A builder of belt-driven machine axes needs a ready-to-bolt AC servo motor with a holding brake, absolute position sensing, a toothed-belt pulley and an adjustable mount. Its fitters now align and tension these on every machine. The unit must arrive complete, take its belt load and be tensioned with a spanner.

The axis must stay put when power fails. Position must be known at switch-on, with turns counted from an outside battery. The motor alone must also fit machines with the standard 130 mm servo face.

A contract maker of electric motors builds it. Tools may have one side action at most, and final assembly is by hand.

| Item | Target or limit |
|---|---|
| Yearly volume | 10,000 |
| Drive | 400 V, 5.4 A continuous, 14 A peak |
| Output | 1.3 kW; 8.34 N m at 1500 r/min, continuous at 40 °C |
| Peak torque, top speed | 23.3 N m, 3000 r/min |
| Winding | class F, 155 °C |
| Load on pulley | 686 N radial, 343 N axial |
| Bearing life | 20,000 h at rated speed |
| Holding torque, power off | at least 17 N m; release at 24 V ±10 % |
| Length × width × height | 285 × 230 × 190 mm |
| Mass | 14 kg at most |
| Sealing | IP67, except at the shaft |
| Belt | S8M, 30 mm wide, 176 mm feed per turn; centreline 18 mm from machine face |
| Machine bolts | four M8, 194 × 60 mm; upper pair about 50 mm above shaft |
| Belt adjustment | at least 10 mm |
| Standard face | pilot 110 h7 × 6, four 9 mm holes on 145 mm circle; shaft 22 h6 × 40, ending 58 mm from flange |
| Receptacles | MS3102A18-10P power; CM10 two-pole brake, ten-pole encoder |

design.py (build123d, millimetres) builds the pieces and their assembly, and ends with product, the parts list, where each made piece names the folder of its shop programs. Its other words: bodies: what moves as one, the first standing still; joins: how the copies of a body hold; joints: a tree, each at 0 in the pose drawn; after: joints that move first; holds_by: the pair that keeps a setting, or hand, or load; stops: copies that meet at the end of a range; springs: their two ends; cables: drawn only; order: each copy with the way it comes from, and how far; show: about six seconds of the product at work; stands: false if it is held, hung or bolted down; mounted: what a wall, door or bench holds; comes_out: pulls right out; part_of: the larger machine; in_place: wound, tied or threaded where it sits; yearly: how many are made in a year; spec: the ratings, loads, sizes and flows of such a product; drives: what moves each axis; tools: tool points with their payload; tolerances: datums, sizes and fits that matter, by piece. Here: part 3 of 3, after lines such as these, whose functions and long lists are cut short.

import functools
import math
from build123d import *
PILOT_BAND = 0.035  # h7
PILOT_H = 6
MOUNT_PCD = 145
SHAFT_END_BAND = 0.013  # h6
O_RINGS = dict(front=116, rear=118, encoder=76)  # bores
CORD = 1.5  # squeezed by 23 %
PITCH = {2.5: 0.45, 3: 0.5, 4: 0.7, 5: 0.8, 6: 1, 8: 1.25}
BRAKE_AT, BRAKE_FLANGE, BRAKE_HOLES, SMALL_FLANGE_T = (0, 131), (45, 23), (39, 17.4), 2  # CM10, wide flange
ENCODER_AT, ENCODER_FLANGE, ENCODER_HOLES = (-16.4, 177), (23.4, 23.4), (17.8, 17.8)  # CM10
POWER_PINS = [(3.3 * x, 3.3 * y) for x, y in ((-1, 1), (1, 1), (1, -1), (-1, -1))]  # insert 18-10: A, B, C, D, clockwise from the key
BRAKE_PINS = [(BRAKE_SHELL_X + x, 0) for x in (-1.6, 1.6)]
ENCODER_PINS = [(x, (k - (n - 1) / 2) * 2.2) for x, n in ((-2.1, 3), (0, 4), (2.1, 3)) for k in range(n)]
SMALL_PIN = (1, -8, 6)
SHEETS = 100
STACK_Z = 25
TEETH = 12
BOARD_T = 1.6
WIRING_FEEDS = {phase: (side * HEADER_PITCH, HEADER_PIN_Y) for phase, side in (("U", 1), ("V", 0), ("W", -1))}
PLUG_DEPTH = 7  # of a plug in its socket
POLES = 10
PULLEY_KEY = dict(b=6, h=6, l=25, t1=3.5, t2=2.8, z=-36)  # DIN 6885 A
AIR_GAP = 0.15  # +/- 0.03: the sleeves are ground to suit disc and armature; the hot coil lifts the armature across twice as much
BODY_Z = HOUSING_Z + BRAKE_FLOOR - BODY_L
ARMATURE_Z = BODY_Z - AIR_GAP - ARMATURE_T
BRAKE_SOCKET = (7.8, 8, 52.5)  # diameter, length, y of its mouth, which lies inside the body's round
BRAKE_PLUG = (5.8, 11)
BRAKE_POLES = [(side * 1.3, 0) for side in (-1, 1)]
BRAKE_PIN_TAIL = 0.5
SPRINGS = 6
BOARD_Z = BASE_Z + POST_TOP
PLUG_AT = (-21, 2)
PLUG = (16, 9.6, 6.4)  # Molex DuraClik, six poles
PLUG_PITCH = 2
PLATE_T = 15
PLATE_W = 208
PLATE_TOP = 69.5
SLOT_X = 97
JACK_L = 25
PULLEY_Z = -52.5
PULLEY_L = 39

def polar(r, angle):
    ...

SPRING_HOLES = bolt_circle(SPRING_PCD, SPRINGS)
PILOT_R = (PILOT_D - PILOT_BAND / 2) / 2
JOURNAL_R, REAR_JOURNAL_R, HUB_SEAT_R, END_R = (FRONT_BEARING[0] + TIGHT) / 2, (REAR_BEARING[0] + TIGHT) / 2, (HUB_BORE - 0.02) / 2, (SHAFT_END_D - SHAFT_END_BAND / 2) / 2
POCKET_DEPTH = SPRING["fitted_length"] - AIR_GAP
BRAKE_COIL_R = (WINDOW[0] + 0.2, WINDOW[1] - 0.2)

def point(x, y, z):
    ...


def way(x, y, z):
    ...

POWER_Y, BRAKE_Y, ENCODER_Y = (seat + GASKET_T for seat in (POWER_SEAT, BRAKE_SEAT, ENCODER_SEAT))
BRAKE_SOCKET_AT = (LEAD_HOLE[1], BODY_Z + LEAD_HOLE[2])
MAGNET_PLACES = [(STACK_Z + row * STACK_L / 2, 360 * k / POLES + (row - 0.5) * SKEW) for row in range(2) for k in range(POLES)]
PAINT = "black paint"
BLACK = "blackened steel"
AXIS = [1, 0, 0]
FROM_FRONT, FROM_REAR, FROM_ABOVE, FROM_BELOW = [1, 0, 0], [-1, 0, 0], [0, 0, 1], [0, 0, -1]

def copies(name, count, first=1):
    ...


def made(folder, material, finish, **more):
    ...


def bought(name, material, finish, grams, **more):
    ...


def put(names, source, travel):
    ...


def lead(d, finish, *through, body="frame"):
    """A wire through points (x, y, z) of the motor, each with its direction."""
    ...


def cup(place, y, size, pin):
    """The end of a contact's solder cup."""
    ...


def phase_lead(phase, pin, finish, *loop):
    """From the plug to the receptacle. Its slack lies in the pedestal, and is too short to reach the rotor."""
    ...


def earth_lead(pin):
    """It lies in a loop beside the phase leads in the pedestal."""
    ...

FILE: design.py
def brake_lead(k, pin):
    """From the plug it lies in a loop in the connector box."""
    (x, z), y = BRAKE_SOCKET_AT, BRAKE_SOCKET[2] + BRAKE_PLUG[1] - PLUG_DEPTH
    return lead(1.3, "yellow plastic", ((x + BRAKE_POLES[k][0], y, z), (0, 1, 0)), ((x - 6 - 1.4 * k, y + 7 + 1.4 * k, z + 3), (-0.4, 0.3, 1)), ((x + 2, y + 6 + 1.4 * k, z + 9), (1, -0.4, 0)),
                (cup(BRAKE_AT, BRAKE_Y, SMALL_PIN, pin), (0, 1, 0)))


def brake_coil_lead(pole):
    """An end of the winding, sleeved, and soldered to its pin before the socket is potted in."""
    x, z = BRAKE_SOCKET_AT[0] + pole[0], BRAKE_SOCKET_AT[1]
    return lead(0.8, "yellow plastic", ((x, math.sqrt(BRAKE_COIL_R[1] ** 2 - x**2), z), (0, 1, 0)), ((x, BRAKE_SOCKET[2] - BRAKE_SOCKET[1] - BRAKE_PIN_TAIL, z), (0, 1, 0)))


def encoder_lead(k, pin, finish):
    """It goes once round inside the cap, so that the cap lifts far enough to pull the plug."""
    start = (PLUG_AT[0] + (k - 2.5) * PLUG_PITCH, PLUG_AT[1] + PLUG[1] / 2, BOARD_Z + BOARD_T + PLUG[2] / 2)
    loop = [((*polar(25 - 1.1 * k, angle), start[2] + rise), (*polar(1, angle - 90), 0)) for angle, rise in ((90, 3), (0, 5), (-90, 7), (180, 8))]
    x, y, z = cup(ENCODER_AT, ENCODER_Y, SMALL_PIN, pin)
    return lead(0.9, finish, (start, (0, 1, 0)), *loop, ((x, y - 6, z), (0, 1, 0)), ((x, y, z), (0, 1, 0)))


def stack(sheets):
    return [{"put": sheets[:1]}, *[put(sheet, FROM_REAR, 2) for sheet in sheets[1:]]]


STATOR_SHEETS, YOKE_SHEETS, ROTOR_SHEETS = (copies(f"{name} lamination", SHEETS) for name in ("Stator", "Yoke", "Rotor"))
BOBBINS, BALANCE_RINGS = copies("Insulator", TEETH), copies("Balance ring", 3)
LINERS, COILS, MAGNETS = copies("Slot liner", TEETH), copies("Coil", TEETH), copies("Magnet", 2 * POLES)
POWER_UNIT = ["Power receptacle-1", *copies("Power contact", len(POWER_PINS))]
BRAKE_UNIT = ["Brake receptacle-1", *copies("Brake contact", len(BRAKE_PINS))]
ENCODER_UNIT = ["Encoder receptacle-1", *copies("Encoder contact", len(ENCODER_PINS))]
HEADER_PINS = copies("Header pin", len(WIRING_FEEDS))
POWER_PLUG_UNIT = ["Power plug-1", *copies("Power crimp contact", len(WIRING_FEEDS))]
SOCKET_UNIT = ["Brake socket-1", *copies("Socket pin", len(BRAKE_POLES))]
BRAKE_PLUG_UNIT = ["Brake plug-1", *copies("Brake crimp contact", len(BRAKE_POLES))]
HEADER_NAME = "keyed board header, 3 poles, pitch 7.62, side entry, 630 V 16 A, 150 C"
POWER_PLUG_NAME = "keyed latching plug, 3 crimp contacts, pitch 7.62, 630 V 16 A, 150 C"
SOCKET_NAME = "keyed round socket, 2 poles, 50 V 3 A, 150 C"
BRAKE_PLUG_NAME = "keyed latching round plug, 2 crimp contacts, 50 V 3 A, 150 C"
POWER_NAME = "receptacle MS3102A18-10P, 4 poles, 500 V 23 A"
BRAKE_NAME = "receptacle CM10-R2P, 2 poles, wide flange, 200 V 3 A"
ENCODER_NAME = "receptacle CM10-R10P, 10 poles, 200 V 3 A"
BONDED_SEAL_NAME = "bonded seal M4, 4.5 x 7 x 1, nitrile, self-centring"
WASHER_3_NAME = "spring lock washer M3, DIN 7980, square section, 3.1 x 5.6 x 1"
WASHER_4_NAME = "spring lock washer M4, DIN 7980, square section, 4.1 x 7 x 1.2"
FRONT_BEARING_NAME = "ball bearing 6206-2RS, 30 x 62 x 16"
REAR_BEARING_NAME = "ball bearing 6204-2RS, 20 x 47 x 14"

product = {
    "name": "AC servo motor 1.3 kW with brake, tension plate and timing pulley",
    "yearly": 10000,
    "pieces": {
        "Front bracket": made("front_bracket", "aluminium A380", PAINT),
        "Barrel": made("barrel", "aluminium 6063-T6", PAINT),
        "Rear housing": made("rear_housing", "aluminium A380", PAINT),
        "Encoder base": made("encoder_base", "aluminium A380", PAINT),
        "Encoder cap": made("encoder_cap", "aluminium A380", PAINT),
        "Stator lamination": made("stator_lamination", "electrical steel M400-50A", "steel"),
        "Yoke lamination": made("yoke_lamination", "electrical steel M400-50A", "steel"),
        "Insulator": made("insulator", "PPS-GF40", "tan plastic"),
        "Wiring board": made("wiring_board", "FR4", "green plastic"),
        "Shaft": made("shaft", "steel C45", "bright steel"),
        "Rotor lamination": made("rotor_lamination", "electrical steel M400-50A", "steel"),
        "Balance ring": made("balance_ring", "stainless steel 304", "steel"),
        "Bearing plate": made("bearing_plate", "mild steel S235", "zinc steel"),
        "Bearing bush": made("bearing_bush", "mild steel S235", "steel"),
        "Magnet body": made("magnet_body", "mild steel S235", "zinc steel"),
        "Armature": made("armature", "mild steel S235", "steel"),
        "Counter plate": made("counter_plate", "mild steel S235", "steel"),
        "Friction disc": made("friction_disc", "bakelite", "brown plastic"),  # a brake lining of phenolic, fibre and metal filler, friction 0.35 to 0.45 on steel
        "Brake hub": made("brake_hub", "sintered steel", "steel"),
        "Brake sleeve": made("brake_sleeve", "free-cutting steel 11SMnPb30", "steel"),
        "Brake spring": made("brake_spring", "spring steel", "steel"),
        "Encoder hub": made("encoder_hub", "aluminium 6061-T6", "aluminium"),
        "Encoder board": made("encoder_board", "FR4", "green plastic"),
        "Tension plate": made("tension_plate", "mild steel S235", BLACK),
        "Pulley": made("pulley", "steel C45", BLACK, set=True),
        "Pulley flange": made("pulley_flange", "steel DC01", BLACK),
        "Retainer": made("retainer", "free-cutting steel 11SMnPb30", BLACK),
        "Slot liner": bought("aramid phase paper 0.25, class H, 13.4 x 62", "aramid paper", "cream plastic", 0.2, flexible=True),
        "Stator resin": bought("epoxy casting resin, class H, mineral-filled, 1 W/m K", "epoxy", "black plastic", 130),
        "Coil": bought("enamelled copper wire 0.63, grade 2, class H, 130 turns", "copper", "copper", 54),
        "Magnet": bought("NdFeB arc magnet N45UH, 22 x 25 x 4", "NdFeB", "nickel", 13.4),
        "Turn magnet": bought("SmCo ring magnet 16 x 9 x 3, magnetised across", "SmCo", "nickel", 3.4),
        "Rotor tape": bought("glass-fibre banding tape 0.25", "glass fibre", "tan plastic", 6, flexible=True),
        "Brake coil": bought("brake coil 24 V 10 W, enamelled copper wire 0.355, 1530 turns", "copper", "copper", 320),
        "Front bearing inner": bought(FRONT_BEARING_NAME, "bearing steel 100Cr6", "bright steel", 65),
        "Front bearing outer": bought(FRONT_BEARING_NAME, "bearing steel 100Cr6", "bright steel", 135),
        "Rear bearing inner": bought(REAR_BEARING_NAME, "bearing steel 100Cr6", "bright steel", 33),
        "Rear bearing outer": bought(REAR_BEARING_NAME, "bearing steel 100Cr6", "bright steel", 73),
        "Bearing circlip": bought("shaft circlip DIN 471 30 x 1.5, groove 28.6 x 1.6", "spring steel", BLACK, 3.2, flexible=True),
        "Hub circlip": bought("shaft circlip DIN 471 25 x 1.2, groove 23.9 x 1.3", "spring steel", BLACK, 1.8, flexible=True),
        "Shaft seal": bought("rotary shaft seal 30 x 47 x 7, type AS, nbr", "rubber", "black rubber", 15.8),
        "Wave washer": bought("wave spring washer for bearing 6204, 46.6 x 39.2 x 0.6, 3.7 high, 90 N at 2.2", "spring steel", "bright steel", 2.3, flexible=True),
        "Pulley key": bought("parallel key DIN6885 A 6 x 6 x 25, steel C45", "steel C45", "bright steel", 6.7),
        "Rotor key": bought("parallel key DIN6885 A 10 x 8 x 40, steel C45", "steel C45", "bright steel", 23.7),
        "Hub key": bought("parallel key DIN6885 A 8 x 7 x 16, steel C45", "steel C45", "bright steel", 6.2),
        "Bonded seal ring": bought(BONDED_SEAL_NAME, "zinc steel", "zinc steel", 0.12),
        "Bonded seal lip": bought(BONDED_SEAL_NAME, "rubber", "black rubber", 0.01),
        "Front O-ring": {"bought": f"ORING {O_RINGS['front']}x{CORD}"},
        "Rear O-ring": {"bought": f"ORING {O_RINGS['rear']}x{CORD}"},
        "Encoder O-ring": {"bought": f"ORING {O_RINGS['encoder']}x{CORD}"},
        "Code disc": bought("glass code disc 46 x 16 x 1, absolute and 4096-line tracks", "glass", "chrome", 3.7),
        "Optical sensor": bought("reflective absolute encoder sensor with LED, 3.3 V, 125 C, gap 1 to 2, QFN 5 x 5", "epoxy", "black plastic", 0.1),
        "Encoder plug": bought("Molex DuraClik header with plug, 6 poles, side entry, 125 C", "PA6", "white plastic", 1.2),
                "Power header": bought(HEADER_NAME, "PA6", "white plastic", 1.6),
                "Header pin": bought(HEADER_NAME, "brass C260", "tin", 0.2),
                "Power plug": bought(POWER_PLUG_NAME, "PA6", "white plastic", 1),
                "Power crimp contact": bought(POWER_PLUG_NAME, "phosphor bronze", "tin", 0.35),
                "Brake socket": bought(SOCKET_NAME, "PA6", "white plastic", 0.25),
                "Socket pin": bought(SOCKET_NAME, "brass C260", "tin", 0.04),
                "Brake plug": bought(BRAKE_PLUG_NAME, "PA6", "white plastic", 0.25),
                "Brake crimp contact": bought(BRAKE_PLUG_NAME, "phosphor bronze", "tin", 0.2),
        "Power receptacle": bought(POWER_NAME, "aluminium A380", PAINT, 26),
        "Power contact": bought(POWER_NAME, "brass C360", "silver", 1.1),
        "Brake receptacle": bought(BRAKE_NAME, "zinc", PAINT, 14),
        "Brake contact": bought(BRAKE_NAME, "brass C360", "gold", 0.1),
        "Encoder receptacle": bought(ENCODER_NAME, "zinc", PAINT, 9),
        "Encoder contact": bought(ENCODER_NAME, "brass C360", "gold", 0.1),
        "Power gasket": bought("flange gasket 0.8 for shell size 18", "rubber NBR", "black rubber", 0.6),
        "Brake gasket": bought("flange gasket 0.8 for CM10, wide flange", "rubber NBR", "black rubber", 0.7),
        "Encoder gasket": bought("flange gasket 0.8 for CM10", "rubber NBR", "black rubber", 0.3),
        "Earth lug": bought("bare ring terminal 1.25 mm2, M4", "copper", "tin", 0.6),
        # Screws that have no spring washer or lock nut go in with thread locker.
        "Tie screw": {"bought": "ISO4762 M6x25", "finish": BLACK},
        "Base screw": {"bought": "ISO4762 M3x10", "finish": BLACK},
        "Clamp screw": {"bought": "ISO10642 M3x10", "finish": BLACK},
        "Cap screw": {"bought": "ISO4762 M3x20", "finish": BLACK},
        "Sleeve screw": {"bought": "ISO4762 M4x25", "finish": BLACK},
        "Brake screw": {"bought": "ISO4762 M4x12", "finish": BLACK},
        "Hub screw": {"bought": "ISO4762 M3x12", "finish": BLACK},
        "Motor screw": {"bought": "ISO4762 M8x25", "finish": BLACK},
        "Small screw": {"bought": "ISO7045 M2.5x6", "finish": "nickel"},
        "Flange screw": {"bought": "ISO7045 M3x8", "finish": "nickel"},
        "Earth screw": {"bought": "ISO7045 M4x8", "finish": "nickel"},
        "Jack screw": {"bought": f"ISO4017 M6x{JACK_L}", "finish": BLACK},
        "Lock nut": {"bought": "ISO4032 M6", "finish": BLACK},
        "End screw": {"bought": "ISO4017 M5x16", "finish": BLACK},
        "End washer": {"bought": "ISO7089 M5", "finish": BLACK},
        "End lock washer": bought("spring lock washer M5, DIN 127 B, 5.1 x 9.2 x 1.2", "spring steel", BLACK, 0.4),
        "Motor washer": bought("spring lock washer M8, DIN 127 B, 8.1 x 14.8 x 2", "spring steel", BLACK, 1.9),
        "Sleeve washer": bought(WASHER_4_NAME, "spring steel", BLACK, 0.23),
        "Flange washer": bought(WASHER_3_NAME, "spring steel", "nickel", 0.13),
        "Earth washer": bought(WASHER_4_NAME, "spring steel", "nickel", 0.23),
        "Star washer": bought("serrated lock washer M4, DIN 6798 A, 4.3 x 8 x 0.5", "spring steel", "zinc steel", 0.12),
        "Hub washer": bought(WASHER_3_NAME, "spring steel", "nickel", 0.13),
    },
    "bodies": {
        "frame": ["Barrel-1"],
        # The friction disc turns with the rotor, but floats lengthwise on its hub
        "rotor": ["Shaft-1", "Rotor key-1", *ROTOR_SHEETS, *MAGNETS, "Rotor tape-1", *BALANCE_RINGS, "Front bearing inner-1", "Rear bearing inner-1", "Bearing circlip-1", "Hub key-1",
                  "Brake hub-1", "Hub circlip-1", "Friction disc-1", "Encoder hub-1", "Code disc-1", "Turn magnet-1", "Hub washer-1", "Hub screw-1", "Pulley key-1", "Pulley-1",
                  *copies("Pulley flange", 2), "Retainer-1", "End washer-1", "End lock washer-1", "End screw-1"],
        "armature": ["Armature-1"],
        "near jack": ["Jack screw-1"],
        "far jack": ["Jack screw-2"],
    },
    "joins": [
        *[[a, b, "glue"] for sheets in (STATOR_SHEETS, YOKE_SHEETS, ROTOR_SHEETS) for a, b in zip(sheets, sheets[1:])],  # bonding varnish, baked
        *[[star, yoke, "press"] for star, yoke in zip(STATOR_SHEETS, YOKE_SHEETS)],
        *[[sheet, "Barrel-1", "press"] for sheet in YOKE_SHEETS],  # the barrel is heated and shrunk on; its registers have their drawn sizes after that
        *[[sheet, "Shaft-1", "press"] for sheet in ROTOR_SHEETS],
        *[[name, ROTOR_SHEETS[SHEETS // 4 + k // POLES * SHEETS // 2], "glue"] for k, name in enumerate(MAGNETS)],  # each is bonded to all fifty sheets under it
        *[["Rotor tape-1", name, "glue"] for name in MAGNETS],
        *[[name, "Wiring board-1", "solder"] for name in [*COILS, *HEADER_PINS]],
        *[[name, "Stator resin-1", "glue"] for name in [*COILS, *BOBBINS, *LINERS, "Wiring board-1", STATOR_SHEETS[0], STATOR_SHEETS[-1], YOKE_SHEETS[0], YOKE_SHEETS[-1]]],
        ["Power plug-1", "Power header-1", "snap"],
        *[[name, "Shaft-1", "press"] for name in BALANCE_RINGS],
        ["Bearing bush-1", "Rear housing-1", "press"],
        ["Front bearing inner-1", "Shaft-1", "press"],
        ["Rear bearing inner-1", "Shaft-1", "press"],
        ["Shaft seal-1", "Front bracket-1", "press"],
        ["Brake coil-1", "Magnet body-1", "glue"],
        ["Brake socket-1", "Magnet body-1", "glue"],
        ["Brake plug-1", "Brake socket-1", "snap"],
        ["Code disc-1", "Encoder hub-1", "glue"],
        ["Turn magnet-1", "Encoder hub-1", "glue"],
        ["Optical sensor-1", "Encoder board-1", "solder"],
        ["Encoder plug-1", "Encoder board-1", "solder"],
        *[[name, "Pulley-1", "stake"] for name in copies("Pulley flange", 2)],
    ],
    "joints": [
        {"name": "shaft", "type": "hinge", "on": "frame", "moves": "rotor", "at": point(0, 0, STACK_Z), "axis": AXIS, "after": {"brake": AIR_GAP}},
        {"name": "brake", "type": "slide", "on": "frame", "moves": "armature", "at": point(0, 0, ARMATURE_Z), "axis": FROM_REAR, "range": [0, AIR_GAP]},
        *[{"name": f"{side} jack", "type": "screw", "on": "frame", "moves": f"{side} jack", "at": point(x, PLATE_TOP, -PLATE_T / 2), "axis": FROM_ABOVE, "pitch": PITCH[6],
           "range": [-6 * 360, 20 * 360], "comes_out": True, "holds_by": [f"Lock nut-{k}", f"Jack screw-{k}"]} for k, side, x in ((1, "near", SLOT_X), (2, "far", -SLOT_X))],
    ],
    "stops": [{"joint": "brake", "at": 0, "between": ["Armature-1", "Friction disc-1"]}, {"joint": "brake", "at": AIR_GAP, "between": ["Armature-1", "Magnet body-1"]}],
    "springs": [{"copy": f"Brake spring-{k + 1}", "from": ["frame", point(*p, BODY_Z + POCKET_DEPTH)], "to": ["armature", point(*p, BODY_Z - AIR_GAP)]} for k, p in enumerate(SPRING_HOLES)],
    # The whole wound stack drives all twenty magnets: 8.34 N m at 4.8 A, 23.8 at 14 A; the brake's coil lifts the armature
    "drives": [{"joint": "shaft", "by": ["Stator lamination-50", "Magnet-1"], "rated": 8.34, "peak": 23.3, "speed": 18000, "brake": True}],
    "tools": [{"on": "Pulley-1", "at": point(0, 0, PULLEY_Z + PULLEY_L / 2), "payload_kg": 70}],
    # The servo drive stands in its own cabinet; every rail ends at a receptacle.
    # Motor: 400 V three-phase from the drive's inverter, 5.4 A rated, 14 A peak; power pins A, B, C -> 1.25 mm2 leads -> plug on the wiring board -> twelve coils in star.
    # A phase has 1.06 ohms cold. At 5.4 A the winding loses 135 W and reaches about 140 C in a room of 40 C, cooled by barrel, fins and tension plate alone.
    # Its fuses and its overload cut-out are the drive's.
    # Earth: power pin D -> 1.25 mm2 lead -> ring lug on its own M4 screw, over a serrated washer on bare metal of the rear housing.
    # Brake: 24 V, 0.41 A from the cabinet's brake relay; brake pins 1, 2 -> two leads -> plug in the magnet body -> brake coil. The stop button drops this relay and the inverter.
    # Encoder: 5 V, 0.15 A from the drive; without it, 3.6 V, 15 uA from its battery for the turn counter; six pins (5 V, 0 V, data pair, battery pair) -> six leads -> plug on the encoder board.
    # The receptacles come with their leads, plugs and lug on, and with slack to be plugged in while lifted off; they take all pull from outside.
    "cables": [
        phase_lead("U", POWER_PINS[0], "red plastic", ((9.5, 58, 89), (-0.2, 1, -0.7)), ((4.5, 62, 86), (-1, 0.3, 0)), ((-2.5, 64, 91), (-0.3, 0.4, 1))),
        phase_lead("V", POWER_PINS[1], "white plastic", ((3, 54.5, 91.5), (1, 0.5, 0)), ((13.5, 55, 98.5), (0.2, 0.3, 1)), ((12, 58.5, 103), (-0.8, 1, 0.5))),
        phase_lead("W", POWER_PINS[2], "blue plastic", ((-11, 59, 97.5), (0.1, 0.6, 1)), ((-4.5, 62, 103.5), (1, 0.1, 0.1))),
        earth_lead(POWER_PINS[3]),
        *[brake_lead(k, pin) for k, pin in enumerate(BRAKE_PINS)],
        *[brake_coil_lead(pole) for pole in BRAKE_POLES],
        *[encoder_lead(k, ENCODER_PINS[pin], f"{colour} plastic") for k, (pin, colour) in enumerate(((0, "red"), (2, "black"), (4, "blue"), (6, "white"), (7, "orange"), (9, "grey")))],
    ],
    "order": [
        {"put": ["Barrel-1"]},
        {"group": "stator", "steps": [
            *stack(STATOR_SHEETS),
            *[{"group": f"pole {k}", "steps": [{"put": [bobbin]}, {"put": [name], "in_place": "wound"}]} for k, (bobbin, name) in enumerate(zip(BOBBINS, COILS))],
            *[put(f"@pole {k}", way(*polar(1, 360 * k / TEETH), 0), 15) for k in range(TEETH)],
            put(LINERS, FROM_REAR, 70),
            {"group": "yoke", "steps": stack(YOKE_SHEETS)},
            put("@yoke", FROM_FRONT, 65),
            {"group": "wiring", "steps": [{"put": ["Wiring board-1"]}, put(["Power header-1", *HEADER_PINS], FROM_REAR, 5)]},
            put("@wiring", FROM_REAR, 10),
            {"put": ["Stator resin-1"], "in_place": "poured"},
        ]},
        put("@stator", FROM_REAR, 72),
        {"group": "rear end", "steps": [
            {"put": ["Rear housing-1"]},
            put("Bearing bush-1", FROM_FRONT, 80),
            {"group": "brake", "steps": [
                {"put": ["Magnet body-1"]},
                put("Brake coil-1", FROM_FRONT, 22),
                put(SOCKET_UNIT, FROM_ABOVE, 12),
                put(copies("Brake spring", SPRINGS), FROM_FRONT, 25),
                put("Armature-1", FROM_FRONT, 10),
                put(copies("Brake sleeve", 3), FROM_FRONT, 14),
                put("Friction disc-1", FROM_FRONT, 10),  # centred on a mandrel until the springs clamp it
                put("Counter plate-1", FROM_FRONT, 10),
                put(copies("Sleeve washer", 3), FROM_FRONT, 5),
                put(copies("Sleeve screw", 3), FROM_FRONT, 28),
            ]},
            put("@brake", FROM_FRONT, 70),
            *[put([f"Bonded seal ring-{k}", f"Bonded seal lip-{k}"], FROM_REAR, 15) for k in (1, 2, 3)],
            put(copies("Brake screw", 3), FROM_REAR, 25),
            put("Rear O-ring-1", FROM_FRONT, 10),
        ]},
        put("@rear end", FROM_REAR, 30),
        put(copies("Tie screw", 4, 5), FROM_REAR, 30),
        put(["Rear bearing inner-1", "Rear bearing outer-1"], FROM_REAR, 30),
        {"group": "drive end", "steps": [
            {"put": ["Front bracket-1"]},
            put(["Front bearing inner-1", "Front bearing outer-1"], FROM_REAR, 25),
            put("Bearing plate-1", FROM_REAR, 10),
            put(copies("Clamp screw", 4), FROM_REAR, 15),
            put("Front O-ring-1", FROM_REAR, 10),
            {"group": "rotor", "steps": [
                {"put": ["Shaft-1"]},
                put(BALANCE_RINGS[0], FROM_REAR, 148),
                put("Rotor key-1", FROM_ABOVE, 10),
                {"group": "rotor core", "steps": stack(ROTOR_SHEETS)},
                put("@rotor core", FROM_REAR, 145),
                *[put(name, way(*polar(1, angle), 0), 10) for name, (_, angle) in zip(MAGNETS, MAGNET_PLACES)],
                *[put(name, FROM_REAR, 95) for name in BALANCE_RINGS[1:]],
                {"put": ["Rotor tape-1"], "in_place": "wound"},
                put("Hub key-1", FROM_ABOVE, 10),
                put("Brake hub-1", FROM_REAR, 85),
                put("Hub circlip-1", FROM_REAR, 65),  # the rotor is then balanced to G 2.5
            ]},
            put("@rotor", FROM_REAR, 85),
            put("Bearing circlip-1", FROM_FRONT, 65),
            put("Shaft seal-1", FROM_FRONT, 62),
        ]},
        # A 20 mm guide bar, screwed onto the encoder stub, runs in the rear bearing before the magnets reach the stack, and a sleeve backs the inner ring.
        # The shaft is turned until the hub's teeth enter the disc, and only then pressed home.
        put("@drive end", FROM_FRONT, 155),
        put(copies("Tie screw", 4), FROM_FRONT, 35),
        put("Wave washer-1", FROM_REAR, 15),
        {"group": "encoder base", "steps": [{"put": ["Encoder base-1"]}, put("Encoder O-ring-1", FROM_FRONT, 5), put("Encoder O-ring-2", FROM_REAR, 10)]},
        put("@encoder base", FROM_REAR, 20),
        put(copies("Base screw", 3), FROM_REAR, 25),
        {"group": "code wheel", "steps": [{"put": ["Encoder hub-1"]}, put("Code disc-1", FROM_REAR, 9), put("Turn magnet-1", FROM_REAR, 5)]},  # the tracks are centred before the glue sets
        put("@code wheel", FROM_REAR, 18),
        put("Hub washer-1", FROM_REAR, 5),
        put("Hub screw-1", FROM_REAR, 15),
        {"group": "reader", "steps": [{"put": ["Encoder board-1"]}, put("Optical sensor-1", FROM_FRONT, 5), put("Encoder plug-1", FROM_REAR, 5)]},
        put("@reader", FROM_REAR, 10),
        put(copies("Small screw", 3), FROM_REAR, 10),
        {"group": "cap", "steps": [{"put": ["Encoder cap-1"]}, put("Encoder gasket-1", FROM_ABOVE, 15), put(ENCODER_UNIT, FROM_ABOVE, 20), put(copies("Small screw", 4, 4), FROM_ABOVE, 15)]},
        put("@cap", FROM_REAR, 20),  # plugged in first
        put(copies("Cap screw", 4), FROM_REAR, 45),
        put(["Power gasket-1", "Brake gasket-1"], FROM_ABOVE, 15),
        *[put(unit, FROM_ABOVE, 50) for unit in (POWER_PLUG_UNIT, BRAKE_PLUG_UNIT)],
        *[put(name, FROM_ABOVE, 30) for name in ("Star washer-1", "Earth lug-1", "Earth washer-1", "Earth screw-1")],
        put(POWER_UNIT, FROM_ABOVE, 20),
        put(BRAKE_UNIT, FROM_ABOVE, 45),
        put(copies("Flange washer", 8), FROM_ABOVE, 10),
        put(copies("Flange screw", 8), FROM_ABOVE, 15),
        put("Tension plate-1", FROM_FRONT, 62),
        put(copies("Motor washer", 4), FROM_REAR, 10),
        put(copies("Motor screw", 4), FROM_REAR, 35),
        put("Pulley key-1", FROM_ABOVE, 10),
        {"group": "pulley", "steps": [{"put": ["Pulley-1"]}, put("Pulley flange-1", FROM_FRONT, 6), put("Pulley flange-2", FROM_REAR, 6)]},
        put("@pulley", FROM_FRONT, 50),
        put("Retainer-1", FROM_FRONT, 10),
        put("End washer-1", FROM_FRONT, 5),
        put("End lock washer-1", FROM_FRONT, 5),
        put("End screw-1", FROM_FRONT, 20),
        *[{"group": f"jack {k}", "steps": [{"put": [f"Jack screw-{k}"]}, put(f"Lock nut-{k}", FROM_BELOW, 22)]} for k in (1, 2)],
        *[put(f"@jack {k}", FROM_ABOVE, 20) for k in (1, 2)],
    ],
    "show": [
        {"move": {"near jack": -720, "far jack": -720}, "seconds": 1},
        {"move": {"brake": AIR_GAP}, "seconds": 0.3},
        {"move": {"shaft": 720}, "seconds": 2},
        {"move": {"shaft": 630}, "seconds": 0.6},
        {"move": {"shaft": 0}, "seconds": 1.8},
        {"move": {"brake": 0}, "seconds": 0.3},
    ],
    "tolerances": {  # pilot and shaft end are drawn in the middle of h7 and h6
        "Front bracket": {"features": [{"at": [PILOT_R, 0, -PILOT_H / 2], "size": [-PILOT_BAND / 2, PILOT_BAND / 2]}]},
        "Shaft": {"features": [{"at": [END_R, 0, PULLEY_KEY["z"]], "size": [-SHAFT_END_BAND / 2, SHAFT_END_BAND / 2]}]},
    },
    "stands": False,
    "mounted": ["Tension plate-1"],
    "part_of": "belt-driven machine axis",  # the machine has the belt and its guard
    "spec": {
        "size": [259, PLATE_W, 172.5],
        "grams": 12600,
        "volts": 400,
        "watts": 1300,
        "ip": 67,  # with the plugs on, and apart from the shaft's opening
        "mates": [["Front bracket-1", f"PCD {MOUNT_PCD}"]],
        "loads": [{"on": "Pulley-1", "newtons": 686, "way": [0, 0, -1], "at": point(0, 0, PULLEY_Z + PULLEY_L / 2)}, {"on": "Retainer-1", "newtons": 343, "way": FROM_REAR},
                  {"joint": "shaft", "newton_metres": 23.3}],
    },
}
